# Compact Pirani vacuum gauge

## Who needs it and why
Builders of pump stations and load locks need a small gauge without a display. It sits directly on a port, senses pressure by the heat a hot wire loses, and feeds the controllers they already own.

## Goals
- Read 0.001 to 1000 mbar of air, nitrogen or argon
- Stay within 15% of reading from 0.01 to 100 mbar, at 10 to 50 °C
- Work in any mounting position
- Survive dusty venting bursts
- Allow two-point adjustment in the field with a 1.1 mm pin, never by accident

## Limits
- Length from the port face: 90 mm at most
- Housing, flange excepted: 35 mm wide and 25 mm high at most
- Mass: 90 g at most
- Cable and adjustment reached from the side; fitters can't get behind it

## Loads and environment
- 10 bar of inert gas inside
- Helium leak under 1e-9 mbar l/s
- Bakeout at 70 °C; dry indoor use
- A hand pushing sideways with 100 N, 60 mm from the port face
- A twist of 3 Nm on the housing, as users line up the cable
- A 50 N pull on the cable

## Must fit
- Port: DN 16 ISO-KF (ISO 2861), 30 mm outside, 15° back, recess 17.2 x 2.5 mm
- Cable: square six-pole socket with key; mouth 14 x 15 mm and 8 mm deep, blades 2 x 0.6 mm, M3 centre screw
- Supply 24 V DC; signal 5.5 V at 1 mbar, 1 V per decade

## Business
- 20,000 a year
- Factory cost: 60 euros at most
- We weld, assemble, calibrate and leak-test in house. Suppliers cover sheet metal, castings, rubber, mouldings, machining, extrusions, printing, ceramics, glass sealing, springs and electronics.

## Design

Distances along the gauge are from the flange face; heights are from its axis.

**What the loads come to**

1. The 100 N push acts 60 mm out, so the neck behind the flange carries about 5.5 Nm. Ten bar on the 8.4 mm opening at the rear of the cell is 55 N.

**One wire from 0.001 mbar to air**

2. *Constant wire temperature.* The wire needs about 0.3 mW in vacuum and 50 mW in air (estimates). A constant current of 16 mA, right for air, would put 0.016² x 188 ohm = 48 mW into it in vacuum and overheat it. So a bridge holds the wire at 188 ohm, about 72 K over the wall, and the current is the signal. The wire drops only 3 V, so the 24 V supply needs no step-up.
3. *A coil.* A straight 10 µm tungsten wire 11.5 mm long has about 8 ohm. A 0.2 mm coil of the same length has 140 ohm cold, so each kelvin changes its resistance 17 times as much.
4. *A close, heavy wall.* In a plain 10 mm bore, buoyancy in the gas would be about (10/5.5)³ = 6 times stronger, and the reading would depend more on position. The cell therefore narrows to 5.5 mm; the coil clears its wall by 1.8 mm.
5. *Wall temperature.* A 10 kilohm sensor glued to the air side of the header lifts the bridge's set point as the wall warms. With one calibrating temperature, I estimate that this holds 15% at 100 mbar only within about 6 to 15 K of it. So each gauge gets curves at 10, 20, 30, 40 and 50 °C. The board reads the wall's temperature from the ratio of the voltages at the sensor's two leads, and firmware blends the two nearest curves.
6. *Venting.* A sintered filter would stop finer dust, but it slows the gas. A guard tube with a closed end faces the port instead, and gas enters through two 2 mm side holes.

**A vacuum boundary of steel and glass**

7. An O-ring or potted feedthrough lets helium permeate. Ceramic would do, but its heat resistance is wasted at 70 °C and the cost aim speaks against it. I fuse two 0.7 mm wires of 430 steel into glass beads in a 304L header, which shrinks onto the glass. A 0.8 mm rim is laser welded to the body, 2.4 mm from the glass.
8. The body is one piece of 304L. Its neck is 12 mm outside and 10 mm inside: 5,460 Nmm / 88 mm³ = 62 MPa, against a yield of about 170.

**A flat housing round a flat board**

9. *Section.* The plug's footings and the guides call for a board 24.5 mm wide. A round tube with a 1.3 mm wall would be at least 27.1 mm high, over the limit. A shallow crown and a rounder belly, joined by two lobes, give 31.5 x 20.5 mm.
10. *Sleeve.* A die casting needs draft: 1° over 52 mm is 0.9 mm a side, more than the board's 0.35 mm play in its guides. Steel of the same section would add about 27 g to the 65 g of pieces and just break the mass limit. An aluminium extrusion has guides and screw bead formed with its wall and screens the electronics. Two moulded ends close it, with one screw and three snap hooks, which serves the cost aim.
11. *Front joint.* The push loads the sleeve's mouth with roughly 100 N x 40 mm / 9 mm = 440 N. A loose base would rattle, so eight lands press into a milled seat, 0.04 mm tight a side at the face.
12. *Twist.* A round neck held only by friction could turn and wind up the leads. The body's collar has three flats that sit in the base, and an M12 x 0.75 ring nut clamps it. The nut is round, 15 mm across, and clears the crown by 0.5 mm; a hexagon 15 mm across flats would strike it.

**Cable and adjustment from the side**

13. *Plug.* A plug on the rear end is out of reach and needs wires or a second board. Mine stands on the main board and looks up through the crown. An upward pull goes through six shoulders to the crown; a rearward one goes through the cap to its hooks.
14. *Adjustment.* A 1.5 mm hole beside the plug leads the pin to a switch with 0.25 mm of travel at 1.6 N.
15. *Screen.* A bronze spring on the board presses on the sleeve's bare inside.
16. *Leads.* Five thin PTFE wires join cell and board. A collar binds them to a 1 mm earth pin on the header, so a tug doesn't reach solder or glass. They run 42 mm from collar to plug, so they are plugged in with the board outside the sleeve.

**Making 20,000 a year**

- Body, header, guard tube: turned from 304L bar. The neck's ends get radii, and the guard tube's bore stays under three diameters deep.
- Beads: cut from drawn glass capillary and fused in a furnace.
- Supports and earth pin: cut from 430 wire; the long support is bent.
- Sleeve: 6063-T6 extrusion, sawn, milled, drilled and tapped, anodised outside only.
- Base and cap (PA6-GF30), plug body (PBT-GF30): injection moulded with draft; the cap needs one slide.
- Contacts (brass), earth spring (phosphor bronze): stamped and tinned.
- Label: die-cut polyester. Board: FR4, 1.6 mm.
- Bought: filament, wall sensor, switch, ring nut, M3 insert, M1.6 screw, heat-shrink tube, lead plug and socket.

**Order of assembly**

1. Weld the earth pin to the header, fuse in beads and supports, then stretch and spot weld the filament.
2. Press the guard tube into the body from the front. Insert the header from the rear, set the earth pin to the collar's flats within 5°, weld, and test with helium.
3. Glue on the sensor, solder the leads, and shrink the sleeves and collar.
4. Melt the nut into the plug body with heat and press in the contacts; solder plug, lead socket, switch and spring to the board.
5. Press the base into the sleeve and drive its screw while no flange is in the way.
6. Feed the leads through the base, seat the cell, and tighten the ring nut from the rear.
7. Put the cap over the plug, connect the leads, and slide the electronics in until the hooks catch.
8. Calibrate at 10, 20, 30, 40 and 50 °C, and apply the label.

**Check against the brief**

- Length: met, 81 mm. Housing: met, 31.5 x 22.5 mm with the plug's surround.
- Mass: met, rated 80 g; the pieces add up to about 65 g.
- Range, mounting position and dusty venting: to be tested.
- 15% of reading: to be tested. At 100 mbar one curve could miss it from 6 K away. With five, the wall is at most 5 K from the nearest: 15% x 5/6 = 12.5% by estimate, even before the firmware blends them. That firmware is not part of this design, and a test must prove 15% at 100 mbar from 10 to 50 °C before release. At 10 mbar it should hold from 10 to 50 °C; the low end is to be tested.
- Adjustment: access met; the pin has 0.2 mm of play a side, and the button lies under the cap. The two-point routine is firmware, which is not part of this design, and is to be tested.
- Side access: met; plug and pinhole are both on the crown.
- 10 bar: met by calculation; the body's thinnest wall, 0.8 mm, sees about 6 MPa and the header's thin web about 18 MPa; each glass bead carries 2.3 N.
- Leak: to be tested on every cell.
- Bakeout: designed for 80 °C; to be tested on the finished gauge.
- 100 N push: to be tested. With the press fit, the sleeve's mouth reaches an estimated 150 MPa of its 170 yield. The plug may move 0.5 mm and keep half of that.
- 3 Nm twist: to be tested; about 55 MPa estimated in the base.
- 50 N cable pull: **missed by estimate**, and to be tested. The root corner of the cap's crown hooks is in doubt from about 26 N. The roots of these hooks must be made strong enough for 50 N before release. The model doesn't yet have these stronger roots.
- Port: met, drawn to the given sizes. Cable: the mouth has the given size at its rim, but draft narrows it by about 0.17 mm at the floor, so the fit is to be tested. Supply: designed for 14 to 30 V; supply and signal to be tested.
- Cost: not costed. The extrusion, the glass seals, the snap cap and the single screw serve it; calibrating at five temperatures adds to it.
- Other trade-offs: a broken filament means a new cell, and how the leads fold as the board slides in must be tried on first samples.

design.py (build123d, millimetres) builds the pieces and their assembly, and ends with product, the parts list, where each made piece names the folder of its shop programs. Its other words: bodies: what moves as one, the first standing still; joins: how the copies of a body hold; joints: a tree, each at 0 in the pose drawn; after: joints that move first; flexible: thin and springy; stops: copies that meet at the end of a range; order: each copy with the way it comes from, and how far; show: about six seconds of the product at work; stands: false if it is held, hung or bolted down; mounted: what a wall, door or bench holds; along: threaded on before the wire is fixed; yearly: how many are made in a year; spec: the ratings, loads, sizes and flows of such a product; harnesses: wires and cables with their ends, holds and runs, cut to length; tolerances: datums, sizes and fits that matter, by piece.

FILE: design.py
"""Compact Pirani vacuum gauge on a DN 16 ISO-KF flange. Its axis is Y, from the flange face; the plug looks up."""
from math import acos, cos, degrees, radians, tan

from build123d import *


DRAFT = 0.6
PLAY = 0.1  # a side, round moulded pieces
EDGE = 0.3

# Body. Flange DN 16 ISO-KF (ISO 2861)
FLANGE_D, FLANGE_RIM, FLANGE_TAPER = 30, 3, 15
RECESS_D, RECESS_DEPTH, RECESS_EDGE = 17.2, 2.5, 0.2
NECK_D, NECK_FILLET = 12, 0.8
COLLAR_D, COLLAR_FLAT, COLLAR_Y, COLLAR_END = 17.5, 7, 14.7, 18
BORE_D = 10
BORE_END, CELL_D = 10, 5.5  # the narrow bore is the filament's cold wall; 1.5 cm3 of gas behind the seal face
THREAD_D, THREAD_PITCH, THREAD_Y, THREAD_END = 12, 0.75, 23.5, 28.5
LIP_D, LIP_BORE, LIP_Y, BODY_L = 10.6, 8.4, 28, 31  # weld lip
BACK_Y = FLANGE_RIM + (FLANGE_D - NECK_D) / 2 * tan(radians(FLANGE_TAPER))
NUT_D, NUT_T, NUT_SLOT = 15, 3, (1.5, 0.7)  # round, so that it clears the crown at any angle

# Guard tube
GUARD_D, GUARD_Y = 5, 3
GUARD_L = BORE_END - GUARD_Y
BRIM_D, BRIM_T, SPIGOT_L, SPIGOT_TIGHT, SPIGOT_LEAD = 7, 0.8, 3, 0.04, (0.15, 0.5)  # pressed into the cell's mouth
GUARD_BORE, GUARD_FLOOR, DRILL_POINT = 3.4, 0.8, 140
VENT_D, VENT_Y = 2, 4.4  # gas holes, from the closed end

# Measuring insert: a compression seal, in which the cooling header shrinks onto the glass
HEADER_D, HEADER_HUB, HEADER_T, HEADER_PLAY = 9, 7, 2, 0.04
HEADER_RIM = 0.8  # the weld melts right through it and leaves no crevice
HEADER_Y = BODY_L - HEADER_T
PITCH, WIRE_D, BEAD_D = 2.54, 0.7, 1.7  # feedthrough
LONG_X, SHORT_X = -PITCH / 2, PITCH / 2
LOOP_Y, LOOP_LEG = 15, 1  # turned-back end of the long support
STUB_Y, PIN_END = 27.5, 34  # tip of the short support, and outer end of both
COIL_Y = LOOP_Y + LOOP_LEG
COIL_L = STUB_Y - COIL_Y  # the whole coil hangs between the two tips
COIL_D, COIL_FREE, COIL_TAIL_D = 0.2, 7, 0.1
SENSOR_W, SENSOR_T, SENSOR_H, SENSOR_Z = 4, 1.5, 2, 2.2  # wall temperature sensor
EARTH_AT, EARTH_D, EARTH_END = Vector(3.1, 1.2), 1, 42  # the earth pin is also the leads' tie post

# Sleeve: a flat crown and a round belly, joined by two lobes
WIDTH, CROWN, BELLY = 31.5, 9.3, -11.2
LOBE_R, LOBE_Z = 4, 2.5
LOBE = Vector(WIDTH / 2 - LOBE_R, LOBE_Z)
SLEEVE_Y, SLEEVE_L, WALL = 15, 52, 1.3
CAP_Y = SLEEVE_Y + SLEEVE_L
SEAT_WALL, SEAT_LEAD = 1, 0.2  # the base's seat is milled all round, and chamfered
STEP_WALL, STEP_Y = 1.1, 6.5  # its narrower inner step
RAIL_X, RAIL_T, RAIL_PLAY = 11.3, 1, 0.35  # guides; the board lies on the lower pair
SCREW_AT = (-11.5, 1)
SCREW_D, PORT_D, PORT_CORE, TAP_DEPTH, CORE_DEPTH = 1.6, 3.5, 1.25, 4.2, 5  # M1.6, drilled and tapped in a solid bead
PORT_WEB = (3, 1.5)  # from the bead to the wall
NOTCH_W, NOTCH_Y, NOTCH_R, PIN_SLOT = 16, 51.4, 1.5, (5, 3)  # under the surround
GROOVE_DEPTH, GROOVE_W, GROOVE_R, GROOVE_X = 0.6, 2, 3, (11.9, 3)  # catch grooves in crown and belly
RELIEF_D, RELIEF_X, RELIEF_DEPTH = 5, -9, 16  # the bead ends short of the cap's hook and the plug's shoulders
LABEL_W, LABEL_L, LABEL_R, LABEL_T, LABEL_Y = 22, 12.5, 1, 0.1, 28.5

# Base
BASE_L, BASE_WALL, BASE_FACE = 10, 1.2, 1.5
HUB_BORE, BRIDGE_W = THREAD_D + 2 * PLAY, 8
LAND_X, LAND_W, LAND_RAMP, LAND_TIGHT = 10, 4, 1, 0.04  # eight ramped lands press in both steps of the seat
POCKET_DEPTH = COLLAR_END - SLEEVE_Y
SCREW_WELL = 3.6
WELL_DEPTH, SCREW_HOLE = 8.5, 2  # so deep that a hex key fits behind the flange
SCREW_L, SCREW_HEAD, SCREW_KEY = 5, 3, 1.5  # ISO 4762

# Cap
DOME_L, DOME_DRAFT = 14, 0.02
CAP_WALL = 2.7
PLUG_Y = 60
SURROUND_W, SURROUND_L, SURROUND_Z = 20.5, 34, 11.3
WINDOW_W, WINDOW_L, WINDOW_R = 18, 18.5, 1.5
PINHOLE_D, PINHOLE_Y = 1.5, 48.3
HOOK_L, CATCH, BARB = 15, 13, 0.5  # three snap hooks; blades slid along the wall from the flange end lift them
CROWN_HOOK, BELLY_HOOK = (10.6, 14.2), (-3, 3)  # their sides

# Plug: square six-pole appliance plug after type GO 6, with an M3 centre screw
PLUG_Z, MOUTH_W, MOUTH_L, PLUG_WALL, PLUG_R = 10.4, 14, 15, 0.8, 1.1
PLUG_W, PLUG_L = MOUTH_W + 2 * PLUG_WALL, MOUTH_L + 2 * PLUG_WALL
MOUTH_DEPTH, PLUG_FLOOR = 8, 1.5
SHOULDER_X, SHOULDER_T, SHOULDER_PITCH = 10.2, 1.2, 5.5  # six shoulders pass the cable's pull to the sleeve's crown
SHOULDER_PLAY = 0.25  # under the crown
BOSS_D, BOSS_HOLE = 6, 3.1
INSERT_D, INSERT_L, INSERT_THREAD, BOSS_LIP = 4, 6, 3, 1
KEY_W, KEY_L, PAD_W, PAD_T = 1.8, 2.4, 4.5, 0.4
BLADE_W, BLADE_T, BLADE_L, BLADE_R, FAN = 2, 0.6, 7.7, 0.7, 20
SHANK_W, TAIL_W, TAIL_OUT, GRIP = 1.4, 0.9, 1.2, 0.04
BITE = 0.1  # barb on each edge of a contact's shank
CONTACTS = [(-3.5, 5, -FAN), (-5, 0, 0), (-4.5, -5, FAN), (4.5, -5, -FAN), (5, 0, 0), (3.5, 5, FAN)]  # poles 1 to 6: x, y, turn

# Board and what stands on it
BOARD_W, BOARD_T, BOARD_Y, BOARD_L = 24.5, 1.6, 33, 33.5
TAB_W, TAB_L, BOARD_R = 16, 2.5, 1  # under the rear of the plug
BAY_W, BAY_L = 8, 3  # the board keeps clear of the cell's pins and their joints
BOARD_Z = -1.3  # its upper face
PLUG_H = PLUG_Z - BOARD_Z
SOCKET_X, SOCKET_Y, SOCKET_PITCH, POLES = -5, 43.5, 1.25, 5  # pins of J2, a Molex PicoBlade 53048 whose mouth faces the cell
LEG_D, LEG_L = 0.7, 3
SPRING_X, SPRING_Y, SPRING_W, SPRING_T, SPRING_R = 6.5, 43, 3, 0.4, 1  # earth spring, with the radius of its middle line
SPRING_LEG, SPRING_FOOT, SPRING_TIP, SPRING_RAMP, SPRING_FREE = 1.8, 11, 2, 30, 7  # free, its arm stands so many degrees higher
SWITCH_W, SWITCH_BODY, SWITCH_H, BUTTON_D, STROKE = 6, 3.5, 8, 3.5, 0.25
SWITCH_LEGS = [(x, y) for y in (-2.25, 2.25) for x in (-3.25, 3.25)]
POST_HOLE, LEG_HOLE, TAIL_HOLE = 0.5, 1, 1.3
SOCKET_HOLES = [(SOCKET_X + (n - POLES // 2) * SOCKET_PITCH, SOCKET_Y - BOARD_Y) for n in range(POLES)]
SPRING_HOLE = (SPRING_X, SPRING_Y - BOARD_Y)
SWITCH_HOLES = [(x, y + PINHOLE_Y - BOARD_Y) for x, y in SWITCH_LEGS]
PLUG_HOLES = [(x, y + PLUG_Y - BOARD_Y) for x, y, _ in CONTACTS]

# Cell leads
LEAD, LEAD_D, BUNDLE_D = "AWG30 PTFE", 0.7, 1.9  # stranded, etched to take epoxy; bears the iron and the bakeout
SHRINK_WALL, BOND = 0.2, 0.03  # heat-shrink tube, and the epoxy under it
JOINT_Y, JOINT_L = 31.5, 3.5  # sleeves over the solder joints on the supports
TIE_L, TIE_ANGLE = 3, 150  # the collar binds the bundle to the earth pin, on the side away from the earth spring
BUNDLE_OFF = Vector((EARTH_D + BUNDLE_D) / 2, 0).rotate(Axis.Z, TIE_ANGLE)
SLACK, PLUGGED_AT = 42, 45  # from collar to plug: enough to plug it while the board stands so far from home, outside the sleeve
FOLD = [(-1, 44.5, 4.5), (-8, 44, 4.5), (-11.5, 39, 4), (-11.5, 32, 4), (-8.5, 29.5, 3), (-6, 32.5, 1.5)]  # its loop
ENTRY_LIFT = 0.25  # once plugged, the board starts so much higher, and enters midway between its guides

AXIS_Z = FLANGE_D / 2
ON_FLOOR = (Align.CENTER, Align.CENTER, Align.MIN)


def station(y):
    """The plane across the axis at y; it looks toward the flange."""
    return Plane.XZ.offset(-y)


def arc_of(z):
    """Centre and radius of the arc through the crown or the belly that touches both lobes."""
    rise = abs(z - LOBE_Z)
    radius = (LOBE.X**2 + rise**2 - LOBE_R**2) / (2 * (rise - LOBE_R))
    return Vector(0, z - radius if z > 0 else z + radius), radius


def on_arc(z, inset, x=None):
    """A point of that arc, set in from the skin: at x, or where it meets the right lobe."""
    centre, radius = arc_of(z)
    if x is None:
        return centre + (LOBE - centre).normalized() * (radius - inset)
    return centre + Vector(x, ((radius - inset) ** 2 - x**2) ** 0.5 * z / abs(z))


def oval(inset=0):
    """The housing's section, set in from its skin."""
    a, b = on_arc(CROWN, inset), on_arc(BELLY, inset)
    with BuildSketch() as section:
        with BuildLine():
            ThreePointArc(a, (0, CROWN - inset), (-a.X, a.Y))
            ThreePointArc((-a.X, a.Y), (inset - WIDTH / 2, LOBE_Z), (-b.X, b.Y))
            ThreePointArc((-b.X, b.Y), (0, BELLY + inset), b)
            ThreePointArc(b, (WIDTH / 2 - inset, LOBE_Z), a)
        make_face()
    return section.sketch


def oval_taper(y0, inset0, y1, inset1):
    with BuildPart() as taper:
        for y, inset in ((y0, inset0), (y1, inset1)):
            with BuildSketch(station(y)):
                add(oval(inset))
        loft()
    return taper.part


def collar(grow=0):
    """Round on the screw's side, with three flats."""
    with BuildSketch() as section:
        Circle(COLLAR_D / 2 + grow)
        with Locations((COLLAR_FLAT + grow, 0)):
            Rectangle(2 * COLLAR_D, 2 * (COLLAR_FLAT + grow), align=(Align.MAX, Align.CENTER), mode=Mode.INTERSECT)
    return section.sketch


def corners(sketch, *points):
    return [sketch.vertices().sort_by_distance((*p, 0))[0] for p in points]


def make_body():
    flange, recess, neck, bore, cell = FLANGE_D / 2, RECESS_D / 2, NECK_D / 2, BORE_D / 2, CELL_D / 2
    thread, lip, seat = THREAD_D / 2, LIP_D / 2, HEADER_D / 2
    with BuildPart() as body:
        with BuildSketch() as half:
            Polygon((recess, 0), (flange, 0), (flange, FLANGE_RIM), (neck, BACK_Y), (neck, COLLAR_Y),
                    (COLLAR_D / 2, COLLAR_Y), (COLLAR_D / 2, COLLAR_END), (thread, COLLAR_END),
                    (thread, THREAD_END - thread + lip), (lip, THREAD_END), (lip, BODY_L), (seat, BODY_L),
                    (seat, BODY_L - HEADER_RIM), (LIP_BORE / 2, BODY_L - HEADER_RIM), (LIP_BORE / 2, LIP_Y), (cell, LIP_Y),
                    (cell, BORE_END), (bore, BORE_END), (bore, RECESS_DEPTH), (recess, RECESS_DEPTH), align=None)
            fillet(corners(half, (neck, BACK_Y), (neck, COLLAR_Y)), NECK_FILLET)
            chamfer(corners(half, (flange, 0), (bore, RECESS_DEPTH), (cell, BORE_END), (cell, LIP_Y)), EDGE)
            chamfer(corners(half, (recess, 0)), RECESS_EDGE)
        revolve(axis=Axis.Y)
        with BuildSketch(station(COLLAR_END)):
            Circle(COLLAR_D)
            add(collar(), mode=Mode.SUBTRACT)
        extrude(amount=COLLAR_END - COLLAR_Y, mode=Mode.SUBTRACT)
    return body.part


def make_header():
    with BuildPart() as header:
        with BuildSketch(station(0)):
            Circle(HEADER_HUB / 2)
        extrude(amount=-HEADER_T)
        chamfer(header.faces().sort_by(Axis.Y)[0].edges(), EDGE)
        with BuildSketch(station(HEADER_T)):
            Circle((HEADER_D - HEADER_PLAY) / 2)
        extrude(amount=HEADER_RIM)
        with Locations(station(0)), Locations((LONG_X, 0), (SHORT_X, 0)):
            Hole(BEAD_D / 2)
    return header.part


def make_guard_tube():
    """The baffle in the inlet: gas reaches the cell through its side holes."""
    nose, brim, spigot, bore = GUARD_D / 2, BRIM_D / 2, (CELL_D + SPIGOT_TIGHT) / 2, GUARD_BORE / 2
    end, cone = GUARD_L + SPIGOT_L, bore / tan(radians(DRILL_POINT / 2))
    with BuildPart() as guard:
        with BuildSketch() as half:
            Polygon((0, 0), (nose, 0), (nose, GUARD_L - BRIM_T), (brim, GUARD_L - BRIM_T), (brim, GUARD_L), (spigot, GUARD_L),
                    (spigot, end - SPIGOT_LEAD[1]), (spigot - SPIGOT_LEAD[0], end), (bore, end),
                    (bore, GUARD_FLOOR + cone), (0, GUARD_FLOOR), align=None)
            chamfer(corners(half, (nose, 0)), EDGE)
        revolve(axis=Axis.Y)
        with Locations((0, VENT_Y)):
            Hole(VENT_D / 2)
    return guard.part


def rod(d, length, bore=0):
    with BuildPart() as piece:
        with BuildSketch(station(0)):
            Circle(d / 2)
            if bore:
                Circle(bore / 2, mode=Mode.SUBTRACT)
        extrude(amount=-length)
    return piece.part


def make_glass_bead():
    return rod(BEAD_D, HEADER_T, WIRE_D)


def make_short_support():
    return rod(WIRE_D, PIN_END - STUB_Y)


def make_earth_pin():
    return rod(EARTH_D, EARTH_END - BODY_L)


def make_filament():
    # The room that the coil fills, and its two straight tails, drawn thick
    with BuildPart() as filament:
        add(rod(COIL_D, COIL_L))
        with Locations((0, -LOOP_LEG)):
            add(rod(COIL_TAIL_D, COIL_L + 2 * LOOP_LEG))
    return filament.part


def make_long_support():
    with BuildPart() as support:
        with BuildLine():
            Line((0, PIN_END - LOOP_Y), (0, 0))
            ThreePointArc((0, 0), (PITCH / 2, -PITCH / 2), (PITCH, 0))
            Line((PITCH, 0), (PITCH, LOOP_LEG))
        with BuildSketch(station(PIN_END - LOOP_Y)):
            Circle(WIRE_D / 2)
        sweep()
    return support.part


def sleeve_section():
    """The extrusion: skin, four board guides and a bead for the screw."""
    slot = BOARD_T + RAIL_PLAY
    with BuildSketch() as room:
        add(oval(WALL))
        with Locations((0, BOARD_Z - BOARD_T + slot / 2)), GridLocations(WIDTH, slot + RAIL_T, 2, 2):
            RectangleRounded(WIDTH - 2 * RAIL_X, RAIL_T, EDGE, mode=Mode.SUBTRACT)
    with BuildSketch() as section:
        add(oval())
        add(room.sketch, mode=Mode.SUBTRACT)
        with Locations(SCREW_AT):
            Circle(PORT_D / 2)
            Rectangle(*PORT_WEB, align=Align.MAX)
    return section.sketch


def groove_path(z, x):
    """Three points on the middle line of a catch groove."""
    return [on_arc(z, WALL - GROOVE_DEPTH + GROOVE_R, at) for at in (-x, 0, x)]


def make_sleeve():
    with BuildPart() as sleeve:
        with BuildSketch(station(0)):
            add(sleeve_section())
        extrude(amount=-SLEEVE_L)
        for end in (0, -1):
            chamfer(sleeve.faces().sort_by(Axis.Y)[end].outer_wire().edges(), EDGE)
        for wall, depth in ((SEAT_WALL, STEP_Y), (STEP_WALL, BASE_L)):  # seat of the base
            with BuildSketch(station(0)):
                add(oval(wall))
            extrude(amount=-depth, mode=Mode.SUBTRACT)
        chamfer(sleeve.faces().sort_by(Axis.Y)[0].inner_wires()[0].edges(), SEAT_LEAD)
        with Locations(station(BASE_L)), Locations(SCREW_AT):
            Hole(SCREW_D / 2, TAP_DEPTH)
            Hole(PORT_CORE / 2, CORE_DEPTH)
        with BuildSketch(station(SLEEVE_L)):  # the bead is cut back from its side and from above
            with Locations((RELIEF_X, (BOARD_Z + LOBE_Z) / 2)):
                SlotCenterToCenter(LOBE_Z - BOARD_Z, RELIEF_D, rotation=90)
            with Locations(((RELIEF_X - LOBE.X) / 2, LOBE_Z)):
                SlotCenterToCenter(RELIEF_X + LOBE.X, RELIEF_D)
        extrude(amount=RELIEF_DEPTH, mode=Mode.SUBTRACT)
        with BuildSketch(station(SLEEVE_L - CATCH + 2 * PLAY)):
            for z, x in zip((CROWN, BELLY), GROOVE_X):
                SlotArc(Edge.make_three_point_arc(*groove_path(z, x)), 2 * GROOVE_R)
        extrude(amount=GROOVE_W, mode=Mode.SUBTRACT)
        with BuildSketch(Plane.XY.offset(LOBE_Z)):  # notch for the plug, slot for the adjusting pin
            with Locations((0, SLEEVE_L)):
                RectangleRounded(NOTCH_W, 2 * (CAP_Y - NOTCH_Y), NOTCH_R)
            with Locations((0, PINHOLE_Y - SLEEVE_Y)):
                SlotOverall(*PIN_SLOT)
        extrude(amount=CROWN, mode=Mode.SUBTRACT)
    return sleeve.part


def make_label():
    radius = arc_of(CROWN)[1]
    with BuildPart() as label:
        with BuildSketch(station(0)), Locations((0, -radius)):
            Circle(radius + LABEL_T)
            Circle(radius, mode=Mode.SUBTRACT)
        extrude(amount=LABEL_L, both=True)
        with BuildSketch():
            RectangleRounded(LABEL_W, LABEL_L, LABEL_R)
        extrude(amount=CROWN, both=True, mode=Mode.INTERSECT)
    return label.part


def base_coring(wall):
    """What is hollow between the base's skirt, its hub and the screw well."""
    with BuildSketch() as coring:
        add(oval(STEP_WALL + PLAY + wall))
        Circle(HUB_BORE / 2 + wall, mode=Mode.SUBTRACT)
        Rectangle(BRIDGE_W + 2 * wall, CROWN, align=(Align.CENTER, Align.MIN), mode=Mode.SUBTRACT)
        with Locations(SCREW_AT):
            Circle(SCREW_WELL / 2 + wall, mode=Mode.SUBTRACT)
        split(bisect_by=Plane.YZ.offset(SCREW_AT[0] + EDGE + wall))
        fillet(coring.vertices(), EDGE)
    return coring.sketch


def make_base():
    depth = BASE_L - BASE_FACE
    with BuildPart() as cores:
        for y, wall in ((BASE_L, BASE_WALL), (BASE_FACE, BASE_WALL + depth * tan(radians(2 * DRAFT)))):
            with BuildSketch(station(y)):
                add(base_coring(wall))
        loft()
        fillet(cores.faces().sort_by(Axis.Y)[0].edges(), 2 * PLAY)
        with BuildSketch(station(POCKET_DEPTH + BASE_FACE)):  # the collar's pocket keeps its floor and wall
            with Locations((COLLAR_FLAT + BASE_FACE, 0)):
                Rectangle(WIDTH, WIDTH, align=(Align.MAX, Align.CENTER))
        extrude(amount=POCKET_DEPTH + BASE_FACE, taper=-2 * DRAFT, mode=Mode.SUBTRACT)
        webs = [Vector(0, BELLY), on_arc(BELLY, SEAT_WALL, LAND_X), on_arc(CROWN, SEAT_WALL, LAND_X)]
        with BuildSketch(station(BASE_L)):  # webs from the hub to the lands that stand on the skirt
            for end in webs:
                SlotCenterPoint(end * 0.75, end, BASE_WALL)
        extrude(amount=depth, taper=-DRAFT, mode=Mode.SUBTRACT)
    with BuildPart() as lands:
        for y, wall in ((0, SEAT_WALL), (BASE_L - LAND_RAMP, STEP_WALL), (BASE_L, STEP_WALL + EDGE)):
            with BuildSketch(station(y)):
                add(oval(wall - LAND_TIGHT))
        loft(ruled=True)
        with BuildSketch(station(BASE_L)):
            with GridLocations(LAND_X, 0, 3, 1):
                Rectangle(LAND_W, WIDTH)
            with Locations((0, LOBE_Z)), GridLocations(WIDTH, 0, 2, 1):  # these keep the sleeve's lobes from drawing in
                Rectangle(LOBE_R + SEAT_WALL, LAND_W)
        extrude(amount=BASE_L, taper=-2 * DRAFT, mode=Mode.INTERSECT)
    with BuildPart() as base:
        add(oval_taper(0, SEAT_WALL + PLAY, BASE_L, STEP_WALL + PLAY))
        add(lands.part)
        add(cores.part, mode=Mode.SUBTRACT)
        with BuildSketch(station(0)):
            add(collar(PLAY))
        extrude(amount=-POCKET_DEPTH, taper=DRAFT, mode=Mode.SUBTRACT)
        with BuildSketch(station(POCKET_DEPTH)):
            Circle(HUB_BORE / 2)
        extrude(amount=POCKET_DEPTH - BASE_L, taper=-DRAFT, mode=Mode.SUBTRACT)
        with BuildSketch(station(0)), Locations(SCREW_AT):
            Circle(SCREW_WELL / 2)
        extrude(amount=-WELL_DEPTH, taper=DRAFT, mode=Mode.SUBTRACT)
        with Locations(station(0)), Locations(SCREW_AT):
            Hole(SCREW_HOLE / 2)
    return base.part


def dome(inset):
    """The oval, shrinking toward the middle of its widest line along a quarter ellipse."""
    with BuildPart() as shape:
        for angle in (0, 12, 24, 36, 48, 60, 70, 80, 87):
            way = Vector(1, 0).rotate(Axis.Z, angle)
            with BuildSketch(station((DOME_L - inset) * way.Y)):
                add(oval(inset).scale(way.X * (1 - DOME_DRAFT * way.Y), about=(0, LOBE_Z, 0)))
        loft()
    return shape.part


def saddle():
    # What lies under the surround: the sleeve's crown, with draft for the slide
    radius = arc_of(CROWN)[1]
    with BuildPart() as shape:
        with BuildSketch(Pos(0, 0, CROWN + PLAY / 2) * Rot(-DRAFT, 0, 0) * station(0).location), Locations((0, -radius)):
            Circle(radius)
        extrude(amount=2 * SURROUND_L, both=True)
    return shape.part


def cap_outside():
    with BuildPart() as under:
        add(saddle())
        split(bisect_by=station(0))
    with BuildPart() as outside:
        with BuildSketch(Plane.XY.offset(SURROUND_Z)), Locations((0, PLUG_Y - CAP_Y)):
            SlotOverall(SURROUND_L, SURROUND_W, rotation=90)
        extrude(amount=LOBE_Z + WALL - SURROUND_Z, taper=-2 * DRAFT)
        fillet(outside.edges().group_by(Axis.Z)[-1], EDGE)
        add(under.part, mode=Mode.SUBTRACT)
        add(dome(0))
    return outside.part


def cap_room():
    with BuildPart() as room:
        with BuildSketch(Plane.XY.offset(LOBE_Z + WALL)), Locations((0, -PLAY)):
            Circle(NOTCH_W / 2 + EDGE)
        extrude(amount=CROWN)
        add(saddle(), mode=Mode.INTERSECT)
        split(bisect_by=station(0), keep=Keep.BOTTOM)
        add(dome(CAP_WALL))
    return room.part


def cap_hooks():
    with BuildPart() as fingers:
        for (x0, x1), side, reach in ((CROWN_HOOK, 1, CROWN), (CROWN_HOOK, -1, CROWN), (BELLY_HOOK, 1, BELLY)):
            with BuildSketch(Plane.XY.offset(LOBE_Z)), Locations((side * (x0 + x1) / 2, -HOOK_L / 2)):
                Trapezoid(x1 - x0, HOOK_L, 90 - 2 * DRAFT, rotation=180)
            extrude(amount=reach - LOBE_Z)
    with BuildPart() as hooks:
        with BuildSketch(station(0)):
            add(oval(WALL + PLAY))
        extrude(amount=CATCH)
        add(oval_taper(-CATCH, WALL - BARB, -HOOK_L, WALL + BARB))
        add(oval_taper(0, CAP_WALL, -HOOK_L, CAP_WALL - HOOK_L * tan(radians(DRAFT))), mode=Mode.SUBTRACT)
        add(fingers.part, mode=Mode.INTERSECT)
    return hooks.part


def cap_openings():
    with BuildPart() as openings:
        with BuildSketch(Plane.XY.offset(SURROUND_Z)), Locations((0, PLUG_Y - CAP_Y)):
            RectangleRounded(WINDOW_W, WINDOW_L, WINDOW_R)
        extrude(amount=PLUG_Z - SURROUND_Z, taper=2 * DRAFT)
        with BuildSketch(Plane.XY.offset(SURROUND_Z)):
            with Locations((0, PLUG_Y - CAP_Y)):
                RectangleRounded(PLUG_W + 3 * PLAY, PLUG_L + 3 * PLAY, PLUG_R)
            with Locations((0, PINHOLE_Y - CAP_Y)):
                Circle(PINHOLE_D / 2)
        extrude(amount=CROWN - CAP_WALL - SURROUND_Z, taper=DRAFT)
    return openings.part


def make_cap():
    with BuildPart() as cap:
        add(cap_outside())
        add(cap_room(), mode=Mode.SUBTRACT)
        add(cap_openings(), mode=Mode.SUBTRACT)
        add(cap_hooks())
    return cap.part


def plug_shoulders():
    with BuildPart() as crown:  # the top of one, with its lead-in
        with BuildSketch(station(0)):
            add(oval(WALL + SHOULDER_PLAY))
        extrude(amount=SHOULDER_T / 2 + PLAY, both=True)
        chamfer(crown.faces().sort_by(Axis.Y)[0].edges(), SHOULDER_T / 2)
    with BuildPart() as shoulders:
        with BuildSketch(), GridLocations(0, SHOULDER_PITCH, 1, 3):
            RectangleRounded(2 * SHOULDER_X, SHOULDER_T, EDGE)
        extrude(amount=PLUG_H, taper=DRAFT)
        with Locations((0, 0, -BOARD_Z)), GridLocations(0, SHOULDER_PITCH, 1, 3):
            add(crown.part, mode=Mode.INTERSECT)
    return shoulders.part


def make_plug_body():
    floor, top = PLUG_H - MOUTH_DEPTH, Plane.XY.offset(PLUG_H)
    with BuildPart() as plug:
        with BuildSketch(top):
            RectangleRounded(PLUG_W, PLUG_L, PLUG_R)
        extrude(amount=-PLUG_H, taper=-DRAFT)
        add(plug_shoulders())
        for plane, depth in ((top, -MOUTH_DEPTH), (Plane.XY, floor - PLUG_FLOOR)):
            with BuildSketch(plane):
                RectangleRounded(MOUTH_W, MOUTH_L, PLUG_R - PLUG_WALL)
            extrude(amount=depth, taper=DRAFT, mode=Mode.SUBTRACT)
        fillet(plug.edges().filter_by(Plane.XY).filter_by_position(Axis.Z, PLAY, floor + PLAY), 2 * PLAY)
        with BuildSketch(top):  # boss, key, and the pad that faces the key
            Circle(BOSS_D / 2)
            with Locations((0, (MOUTH_L - KEY_L + PLUG_WALL - PLAY) / 2)):
                RectangleRounded(KEY_W, KEY_L + PLUG_WALL - PLAY, PLUG_WALL - 2 * PLAY)
            with Locations((0, -MOUTH_L / 2)):
                RectangleRounded(PAD_W, 2 * PAD_T, EDGE)
        extrude(amount=-MOUTH_DEPTH, taper=-DRAFT)
        fillet(plug.edges().filter_by_position(Axis.Z, floor - PLAY, floor + PLAY).sort_by(SortBy.LENGTH)[-1], EDGE)
        with BuildSketch(Plane.XY.offset(PLUG_H - BOSS_LIP - INSERT_L)) as seat:  # the nut goes in from below, against a lip
            Circle((INSERT_D - GRIP) / 2)
        extrude(amount=INSERT_L, mode=Mode.SUBTRACT)
        extrude(seat.sketch, amount=-floor, taper=-4 * DRAFT, mode=Mode.SUBTRACT)
        Hole(BOSS_HOLE / 2)
        with BuildSketch(), Locations(*[Location((x, y), turn) for x, y, turn in CONTACTS]):
            Rectangle(SHANK_W - GRIP, BLADE_T)
        extrude(amount=floor, mode=Mode.SUBTRACT)
    return plug.part


def contact_outline():
    """Corners of the blank, with their radii, from the shoulder that bears on the plug's floor."""
    end = MOUTH_DEPTH - PLUG_H - BOARD_T - TAIL_OUT
    half = [(TAIL_W / 2, end, EDGE), (TAIL_W / 2, -PLUG_FLOOR - SHANK_W, 0), (SHANK_W / 2, -PLUG_FLOOR, 0),
            (SHANK_W / 2 + BITE, -PLUG_FLOOR / 2, 0), (SHANK_W / 2, BITE - PLUG_FLOOR / 2, 0),
            (SHANK_W / 2, 0, 0), (BLADE_W / 2, 0, 0), (BLADE_W / 2, BLADE_L, BLADE_R)]
    return half + [(-x, y, r) for x, y, r in reversed(half)]


def make_contact():
    with BuildPart() as contact:
        with BuildSketch(station(0)) as blank:
            Polygon(*[(x, y) for x, y, _ in contact_outline()], align=None)
            for x, y, r in contact_outline():
                if r:
                    fillet(corners(blank, (x, y)), r)
        extrude(amount=BLADE_T / 2, both=True)
    return contact.part


def make_board():
    with BuildPart() as board:
        with BuildSketch() as outline:
            Rectangle(BOARD_W, BOARD_L, align=(Align.CENTER, Align.MIN))
            Rectangle(TAB_W, BOARD_L + TAB_L, align=(Align.CENTER, Align.MIN))
            Rectangle(BAY_W, 2 * BAY_L, mode=Mode.SUBTRACT)
            fillet(outline.vertices(), BOARD_R)
            for holes, d in ((SOCKET_HOLES, POST_HOLE), (SWITCH_HOLES, LEG_HOLE), ((*PLUG_HOLES, SPRING_HOLE), TAIL_HOLE)):
                with Locations(*[(-x, y) for x, y in holes]):  # the board lies face down
                    Circle(d / 2, mode=Mode.SUBTRACT)
        extrude(amount=BOARD_T)
    return board.part


def make_joint_sleeve():
    return rod(WIRE_D + 2 * (BOND + SHRINK_WALL), JOINT_L, WIRE_D + 2 * BOND)


def make_lead_collar():
    """Shrunk round the earth pin and the five leads: what moves the leads bears on the steel header, not on the joints or the glass."""
    with BuildPart() as tie:
        for wall, mode in ((BOND + SHRINK_WALL, Mode.ADD), (BOND, Mode.SUBTRACT)):
            pin, bundle = EARTH_D / 2 + wall, BUNDLE_D / 2 + wall
            left, right = (Vector(1, 0).rotate(Axis.Z, TIE_ANGLE + way * degrees(acos((pin - bundle) / BUNDLE_OFF.length))) for way in (1, -1))
            with BuildSketch(station(0)):
                Circle(pin)
                with Locations(BUNDLE_OFF):
                    Circle(bundle)
                Polygon(left * pin, right * pin, BUNDLE_OFF + right * bundle, BUNDLE_OFF + left * bundle, align=None)
            extrude(amount=TIE_L, mode=mode)
    return tie.part


def make_wall_sensor():
    with BuildPart() as sensor:
        with Locations((0, SENSOR_T / 2, SENSOR_Z)):
            Box(SENSOR_W, SENSOR_T, SENSOR_H)
    return sensor.part


def spring_line():
    """Corners of the earth spring's middle line, as (y, z) from its hole: tail, leg, nose, knee at the crown, tip."""
    ramp = radians(SPRING_RAMP)
    height = on_arc(CROWN, WALL, SPRING_X + SPRING_W / 2).Y - BOARD_Z - SPRING_T / 2 + SPRING_R * (1 / cos(ramp) - 1)
    knee = Vector((height - SPRING_LEG) / tan(ramp) - SPRING_FOOT, height)
    return [Vector(0, -LEG_L), Vector(0, SPRING_LEG), Vector(-SPRING_FOOT, SPRING_LEG), knee,
            knee + Vector(SPRING_TIP, 0).rotate(Axis.Z, -SPRING_RAMP)]


def make_earth_spring():
    """Joins the sleeve to the cable's screen, and holds the board down on its guides."""
    with BuildPart() as spring:
        with BuildLine():
            FilletPolyline(*[(0, p.X, p.Y) for p in spring_line()], radius=SPRING_R)
        with BuildSketch(Plane.XY.offset(-LEG_L)):
            Rectangle(SPRING_W, SPRING_T)
        sweep()
        with BuildSketch(), GridLocations(TAIL_W + SPRING_W, 0, 2, 1):  # the shoulders beside the tail stand on the board
            Rectangle(SPRING_W, SPRING_W)
        extrude(amount=-LEG_L, mode=Mode.SUBTRACT)
    return spring.part


def make_switch():
    with BuildPart() as switch:
        Box(SWITCH_W, SWITCH_W, SWITCH_BODY, align=ON_FLOOR)
        with Locations((0, 0, SWITCH_BODY)):
            Hole((BUTTON_D + PLAY) / 2, SWITCH_BODY / 2 + STROKE)
        with BuildSketch(), Locations(*SWITCH_LEGS):
            Circle(LEG_D / 2)
        extrude(amount=LEG_L, both=True)
    return switch.part


def make_switch_button():
    with BuildPart() as button:
        Cylinder(BUTTON_D / 2, SWITCH_H - SWITCH_BODY / 2, align=ON_FLOOR)
    return button.part


def make_cell_nut():
    with BuildPart() as nut:
        with BuildSketch(station(0)):
            Circle(NUT_D / 2)
            Circle(THREAD_D / 2, mode=Mode.SUBTRACT)
        extrude(amount=-NUT_T)
        with BuildSketch(station(NUT_T)):
            Rectangle(2 * NUT_D, NUT_SLOT[0])
        extrude(amount=NUT_SLOT[1], mode=Mode.SUBTRACT)
    return nut.part


def make_plug_nut():
    with BuildPart() as nut:
        with BuildSketch():
            Circle(INSERT_D / 2)
            Circle(INSERT_THREAD / 2, mode=Mode.SUBTRACT)
        extrude(amount=-INSERT_L)
    return nut.part


def make_housing_screw():
    with BuildPart() as screw:
        Cylinder(SCREW_HEAD / 2, SCREW_D, align=ON_FLOOR)
        with BuildSketch():
            Circle(SCREW_D / 2)
        extrude(amount=-SCREW_L)
        with BuildSketch(Plane.XY.offset(SCREW_D)):
            RegularPolygon(SCREW_KEY / 2, 6, major_radius=False)
        extrude(amount=-SCREW_D / 2, mode=Mode.SUBTRACT)
    return screw.part


def at(x=0, y=0, z=0, turn=(0, 0, 0)):
    """A place measured from the middle of the flange face."""
    return Location((x, y, z + AXIS_Z), turn)


def spot(x, y, z):
    return list(at(x, y, z).position)

if __name__ == "__main__":
    bead, joint_sleeve, contact = make_glass_bead(), make_joint_sleeve(), make_contact()
    assembly = Compound(children=[
        at() * make_body(),  # Body-1
        at(y=HEADER_Y) * make_header(),  # Header-1
        at(y=GUARD_Y) * make_guard_tube(),  # Guard tube-1
        *[at(x, HEADER_Y) * bead for x in (LONG_X, SHORT_X)],  # Glass bead
        at(LONG_X, LOOP_Y) * make_long_support(),  # Long support-1
        at(SHORT_X, STUB_Y) * make_short_support(),  # Short support-1
        at(EARTH_AT.X, BODY_L, EARTH_AT.Y) * make_earth_pin(),  # Earth pin-1
        at(SHORT_X - (WIRE_D + COIL_TAIL_D) / 2, COIL_Y) * make_filament(),  # Filament-1
        at(y=BODY_L) * make_wall_sensor(),  # Wall sensor-1
        *[at(x, JOINT_Y) * joint_sleeve for x in (LONG_X, SHORT_X)],  # Joint sleeve
        at(EARTH_AT.X, EARTH_END, EARTH_AT.Y) * make_lead_collar(),  # Lead collar-1
        at(y=SLEEVE_Y) * make_base(),  # Base-1
        at(y=SLEEVE_Y + BASE_L) * make_cell_nut(),  # Cell nut-1
        at(y=SLEEVE_Y) * make_sleeve(),  # Sleeve-1
        at(SCREW_AT[0], SLEEVE_Y + WELL_DEPTH, SCREW_AT[1], (90, 0, 0)) * make_housing_screw(),  # Housing screw-1
        at(0, LABEL_Y, CROWN) * make_label(),  # Label-1
        at(y=CAP_Y) * make_cap(),  # Cap-1
        at(0, BOARD_Y, BOARD_Z, (0, 180, 0)) * make_board(),  # Board-1
        at(SPRING_X, SPRING_Y, BOARD_Z) * make_earth_spring(),  # Earth spring-1
        at(0, PINHOLE_Y, BOARD_Z) * make_switch(),  # Switch-1
        at(0, PINHOLE_Y, BOARD_Z + SWITCH_BODY / 2) * make_switch_button(),  # Switch button-1
        at(0, PLUG_Y, BOARD_Z) * make_plug_body(),  # Plug body-1
        at(0, PLUG_Y, PLUG_Z - BOSS_LIP) * make_plug_nut(),  # Plug nut-1
        *[at(x, PLUG_Y + y, PLUG_Z - MOUTH_DEPTH, (0, 0, turn)) * contact for x, y, turn in CONTACTS],  # Contact
    ])

contacts = [f"Contact-{n + 1}" for n in range(len(CONTACTS))]
cell = ["Body-1", "Header-1", "Guard tube-1", "Glass bead-1", "Glass bead-2", "Long support-1", "Short support-1", "Filament-1"]
FRONT, REAR, ABOVE, BELOW = [0, -1, 0], [0, 1, 0], [0, 0, 1], [0, 0, -1]
SWITCH = "tactile switch 6 x 6 x 8, 1.6 N, 12 V 50 mA"

product = {
    "name": "Compact Pirani vacuum gauge",
    "yearly": 20000,
    "pieces": {
        "Body": {"folder": "body", "material": "stainless steel 304L", "finish": "stainless steel",
                 "threads": [{"male": True, "d": THREAD_D, "pitch": THREAD_PITCH, "from": [0, THREAD_END, 0], "to": [0, THREAD_Y, 0]}]},
        "Header": {"folder": "header", "material": "stainless steel 304L", "finish": "stainless steel"},
        "Guard tube": {"folder": "guard_tube", "material": "stainless steel 304L", "finish": "stainless steel"},
        "Glass bead": {"folder": "glass_bead", "material": "soda-lime glass", "finish": "clear"},  # drawn as fired: the preform is longer, and has play
        "Long support": {"folder": "long_support", "material": "stainless steel 430", "finish": "steel"},  # its titanium-stabilised sealing grade, which shrinks as this glass does
        "Short support": {"folder": "short_support", "material": "stainless steel 430", "finish": "steel"},
        "Earth pin": {"folder": "earth_pin", "material": "stainless steel 430", "finish": "steel"},  # all three are gilt where their leads are soldered
        "Earth spring": {"folder": "earth_spring", "material": "phosphor bronze", "finish": "tin", "flexible": True},
        "Base": {"folder": "base", "material": "PA6-GF30", "finish": "black plastic"},
        "Sleeve": {"folder": "sleeve", "material": "aluminium 6063-T6", "finish": "aluminium"},
        "Label": {"folder": "label", "material": "polyester film", "finish": "white plastic"},
        "Cap": {"folder": "cap", "material": "PA6-GF30", "finish": "black plastic"},
        "Board": {"folder": "board", "material": "FR4", "finish": "green plastic"},
        "Plug body": {"folder": "plug_body", "material": "PBT-GF30", "finish": "black plastic"},
        "Contact": {"folder": "contact", "material": "brass C260", "finish": "tin"},
        "Filament": {"bought": f"coiled tungsten sensor wire 10 um with straight tails, coil {COIL_D} x {COIL_FREE} free, stretched to {COIL_L}, 140 ohm, 0.15 W",
                     "material": "tungsten", "finish": "steel", "grams": 0.0003},
        "Wall sensor": {"bought": f"linear PTC temperature sensor 10 kohm, 0.64 %/K, 4 x 2 x 1.5, on {LEAD} leads", "material": "ceramic", "finish": "white plastic", "grams": 0.1},
        "Joint sleeve": {"bought": f"polyester heat-shrink tube 1.2/0.7, 130 C, {JOINT_L} long", "material": "PET", "finish": "black plastic", "grams": 0.01},
        "Lead collar": {"bought": f"polyester heat-shrink tube 3.2/2, 130 C, {TIE_L} long", "material": "PET", "finish": "black plastic", "grams": 0.01},
        "Switch": {"bought": SWITCH, "finish": "black plastic", "grams": 0.3},
        "Switch button": {"bought": SWITCH, "finish": "black plastic", "grams": 0.1},
        "Cell nut": {"bought": "slotted ring nut M12x0.75, 15 x 3, with thread lock", "material": "stainless steel 304", "finish": "stainless steel", "grams": 1.7,
                     "threads": [{"male": False, "d": THREAD_D, "pitch": THREAD_PITCH, "from": [0, 0, 0], "to": [0, NUT_T, 0]}]},
        "Plug nut": {"bought": f"INSERT M{INSERT_THREAD}x{INSERT_L}"},
        "Housing screw": {"bought": f"ISO4762 M{SCREW_D}x{SCREW_L}"},  # a retainer: 0.04 Nm, with thread lock
    },
    "bodies": {"gauge": ["Body-1"], "button": ["Switch button-1"]},
    "joins": [
        ["Header-1", "Body-1", "weld"],  # laser, all round and through the rim
        ["Earth pin-1", "Header-1", "weld"],  # resistance butt weld
        ["Guard tube-1", "Body-1", "press"],
        ["Glass bead-1", "Header-1", "weld"],  # this and the next three are glass-to-metal seals, fused in a furnace
        ["Glass bead-2", "Header-1", "weld"],
        ["Long support-1", "Glass bead-1", "weld"],
        ["Short support-1", "Glass bead-2", "weld"],
        ["Filament-1", "Long support-1", "weld"],  # spot welds
        ["Filament-1", "Short support-1", "weld"],
        ["Wall sensor-1", "Header-1", "glue"],  # heat-conducting epoxy, on the air side
        ["Joint sleeve-1", "Long support-1", "glue"],  # this and the next two are shrunk over a drop of epoxy, so that they can't slide off
        ["Joint sleeve-2", "Short support-1", "glue"],
        ["Lead collar-1", "Earth pin-1", "glue"],
        ["Plug nut-1", "Plug body-1", "press"],  # knurled, and melted in with heat
        *[[name, "Plug body-1", "press"] for name in contacts],  # barbed
        *[[name, "Board-1", "solder"] for name in (*contacts, "Switch-1", "Earth spring-1")],
        ["Base-1", "Sleeve-1", "press"],  # on its eight lands
        ["Cap-1", "Sleeve-1", "snap"],
        ["Label-1", "Sleeve-1", "glue"],  # self-adhesive
    ],
    "joints": [{"name": "adjust", "type": "slide", "on": "gauge", "moves": "button",
                "at": [0, PINHOLE_Y, AXIS_Z + BOARD_Z + SWITCH_BODY], "axis": BELOW, "range": [0, STROKE]}],
    "stops": [{"joint": "adjust", "at": STROKE, "between": ["Switch button-1", "Switch-1"]}],
    "harnesses": [{
        "name": "Cell leads", "after": "Wall sensor-1",  # soldered to the bare cell, and plugged just before the electronics go in
        "ends": {"board": {"board": "Board-1", "ref": "J2"},  # housing 51021-0500 with gilt crimp contacts
                 "sensor": {"on": "Wall sensor-1", "by": "lead", "at": spot(0, BODY_L + SENSOR_T, SENSOR_Z), "out": REAR, "row": [1, 0, 0], "pitch": SENSOR_W / 4},
                 "short": {"on": "Short support-1", "by": "solder", "at": spot(SHORT_X, PIN_END, 0), "out": REAR},
                 "long": {"on": "Long support-1", "by": "solder", "at": spot(LONG_X, PIN_END, 0), "out": REAR},
                 "earth": {"on": "Earth pin-1", "by": "solder", "at": spot(EARTH_AT.X, PIN_END, EARTH_AT.Y + (EARTH_D + LEAD_D) / 2), "out": REAR}},
        "holds": {"tie": {"by": "Lead collar-1", "after": "Lead collar-1", "along": REAR,
                          "at": spot(EARTH_AT.X + BUNDLE_OFF.X, EARTH_END - TIE_L / 2, EARTH_AT.Y + BUNDLE_OFF.Y)}},
        "runs": [["sensor", 8.4, "tie"], ["short", 6.2, "tie"], ["long", 7.2, "tie"], ["earth", 5.8, "tie"],
                 {"via": ["tie", SLACK, *[spot(*place) for place in FOLD], "board"], "cover": "twisted"}],
        "wires": [["BRIDGE", "board.1", "sensor.1", f"{LEAD} white", 0.001],
                  ["REF", "board.2", "sensor.2", f"{LEAD} white", 0.001],
                  ["BRIDGE", "board.3", "short.1", f"{LEAD} red", 0.025],  # filament, at the drive's limit
                  ["SENSE", "board.4", "long.1", f"{LEAD} blue", 0.025],
                  ["SCREEN", "board.5", "earth.1", f"{LEAD} green"]]}],  # flange to the cable's screen
    "order": [
        {"group": "insert", "steps": [
            {"put": ["Header-1"]},
            {"put": ["Earth pin-1"], "from": REAR, "travel": 5},
            {"put": ["Glass bead-1", "Glass bead-2"], "from": REAR, "travel": 8},
            {"put": ["Short support-1"], "from": FRONT, "travel": 15},
            {"put": ["Long support-1"], "from": FRONT, "travel": 15},
            {"put": ["Filament-1"], "from": ABOVE, "travel": 8}]},  # after the seals are fired and the supports set straight
        {"group": "cell", "steps": [
            {"put": ["Body-1"]},
            {"put": ["Guard tube-1"], "from": FRONT, "travel": 15},
            {"put": ["@insert"], "from": REAR, "travel": 25},  # the welding jig sets the earth pin to the body's flats, within 5 degrees
            {"put": ["Wall sensor-1"], "from": REAR, "travel": 12},
            {"put": ["Joint sleeve-1", "Joint sleeve-2"], "from": REAR, "travel": 12},  # these and the collar are threaded on the leads before soldering
            {"put": ["Lead collar-1"], "from": REAR, "travel": 8}]},
        {"group": "plug", "steps": [
            {"put": ["Plug body-1"]},
            {"put": ["Plug nut-1"], "from": BELOW, "travel": 15},
            {"put": contacts, "from": ABOVE, "travel": 18}]},
        {"group": "electronics", "steps": [
            {"put": ["Board-1"]},
            {"put": ["Switch-1", "Switch button-1"], "from": ABOVE, "travel": 8},
            {"put": ["Earth spring-1"], "from": ABOVE, "travel": 12},
            {"put": ["@plug"], "from": ABOVE, "travel": 15},
            {"put": ["Cap-1"], "path": [[0, 0, 2.2], [0, 40, 0]]}]},
        {"put": ["Sleeve-1"]},
        {"put": ["Base-1"], "from": FRONT, "travel": 15},
        {"put": ["Housing screw-1"], "from": FRONT, "travel": 20},  # with a straight driver, before the flange is there
        {"put": ["@cell"], "from": FRONT, "travel": 30},  # the leads' plug goes ahead through the base
        {"put": ["Cell nut-1"], "from": REAR, "travel": 45},  # with a tube spanner, over the leads
        {"put": ["@electronics"], "path": [[0, HOOK_L, 0], [0, PLUGGED_AT - HOOK_L, ENTRY_LIFT]]},  # plugged first; the slack is led up and to the left through the notch
        {"put": ["Label-1"], "from": ABOVE, "travel": 10},
    ],
    "show": [{"move": {"adjust": travel}, "seconds": 1.5} for travel in (STROKE, 0, STROKE, 0)],
    "tolerances": {"Body": {"general": "ISO 2768-mK", "datums": [[(FLANGE_D + RECESS_D) / 4, 0, 0], [RECESS_D / 2, RECESS_DEPTH / 2, 0]],
                            "features": [{"at": [(FLANGE_D + RECESS_D) / 4, 0, 0], "place": 0.05, "ra": 0.8},
                                         {"at": [RECESS_D / 2, RECESS_DEPTH / 2, 0], "size": [0, 0.2]},
                                         {"at": [CELL_D / 2, LOOP_Y, 0], "size": "H7"},
                                         {"at": [HEADER_D / 2, BODY_L - HEADER_RIM / 2, 0], "size": "H8"}]},
                   "Header": {"general": "ISO 2768-fH", "datums": [[LIP_BORE / 2, HEADER_T - HEADER_RIM, 0]],
                              "features": [{"at": [(HEADER_D - HEADER_PLAY) / 2, HEADER_T - HEADER_RIM / 2, 0], "size": "h8"}]},
                   "Guard tube": {"general": "ISO 2768-mK", "datums": [[(BRIM_D + CELL_D) / 4, GUARD_L, 0]],
                                  "features": [{"at": [(CELL_D + SPIGOT_TIGHT) / 2, GUARD_L + SPIGOT_L / 2, 0], "size": "h8"}]},
                   "Sleeve": {"general": "ISO 2768-mK", "datums": [[0, 0, CROWN - SEAT_WALL / 2]],
                              "features": [{"at": [0, STEP_Y / 2, z], "size": [-0.04, 0.04]} for z in (CROWN - SEAT_WALL, BELLY + SEAT_WALL)]}},  # the seat's two arcs
    "stands": False,
    "mounted": ["Body-1"],
    "spec": {"size": [WIDTH, CAP_Y + DOME_L, FLANGE_D], "grams": 80,
             "mates": [["Body-1", "KF16 flange", [0, 0, AXIS_Z], FRONT], ["Plug nut-1", "M3"]],
             "vacuum": cell, "wetted": cell, "meets": ["air", "N2", "Ar"], "mbar": 5e-4, "bar": 10, "bake_c": 80,
             "range_c": [5, 60], "celsius": [-20, 65], "ambient": 60, "volts": 24, "watts": 1, "ip": 40,  # any supply of 14 to 30 V
             "flows": [{"of": "air", "bar": 1, "in": [(BORE_D + GUARD_D) / 4, GUARD_Y + 1, AXIS_Z], "out": [0, COIL_Y + COIL_L / 2, AXIS_Z + 1], "bore": 1}],  # a dead end at the filament
             "loads": [{"in": "Body-1", "bar": 10},
                       {"on": "Sleeve-1", "newtons": 100, "way": ABOVE, "at": [0, PLUG_Y, AXIS_Z + BELLY]},  # a hand
                       {"on": "Plug body-1", "newtons": 50, "way": REAR}]},  # a pull on the cable
}
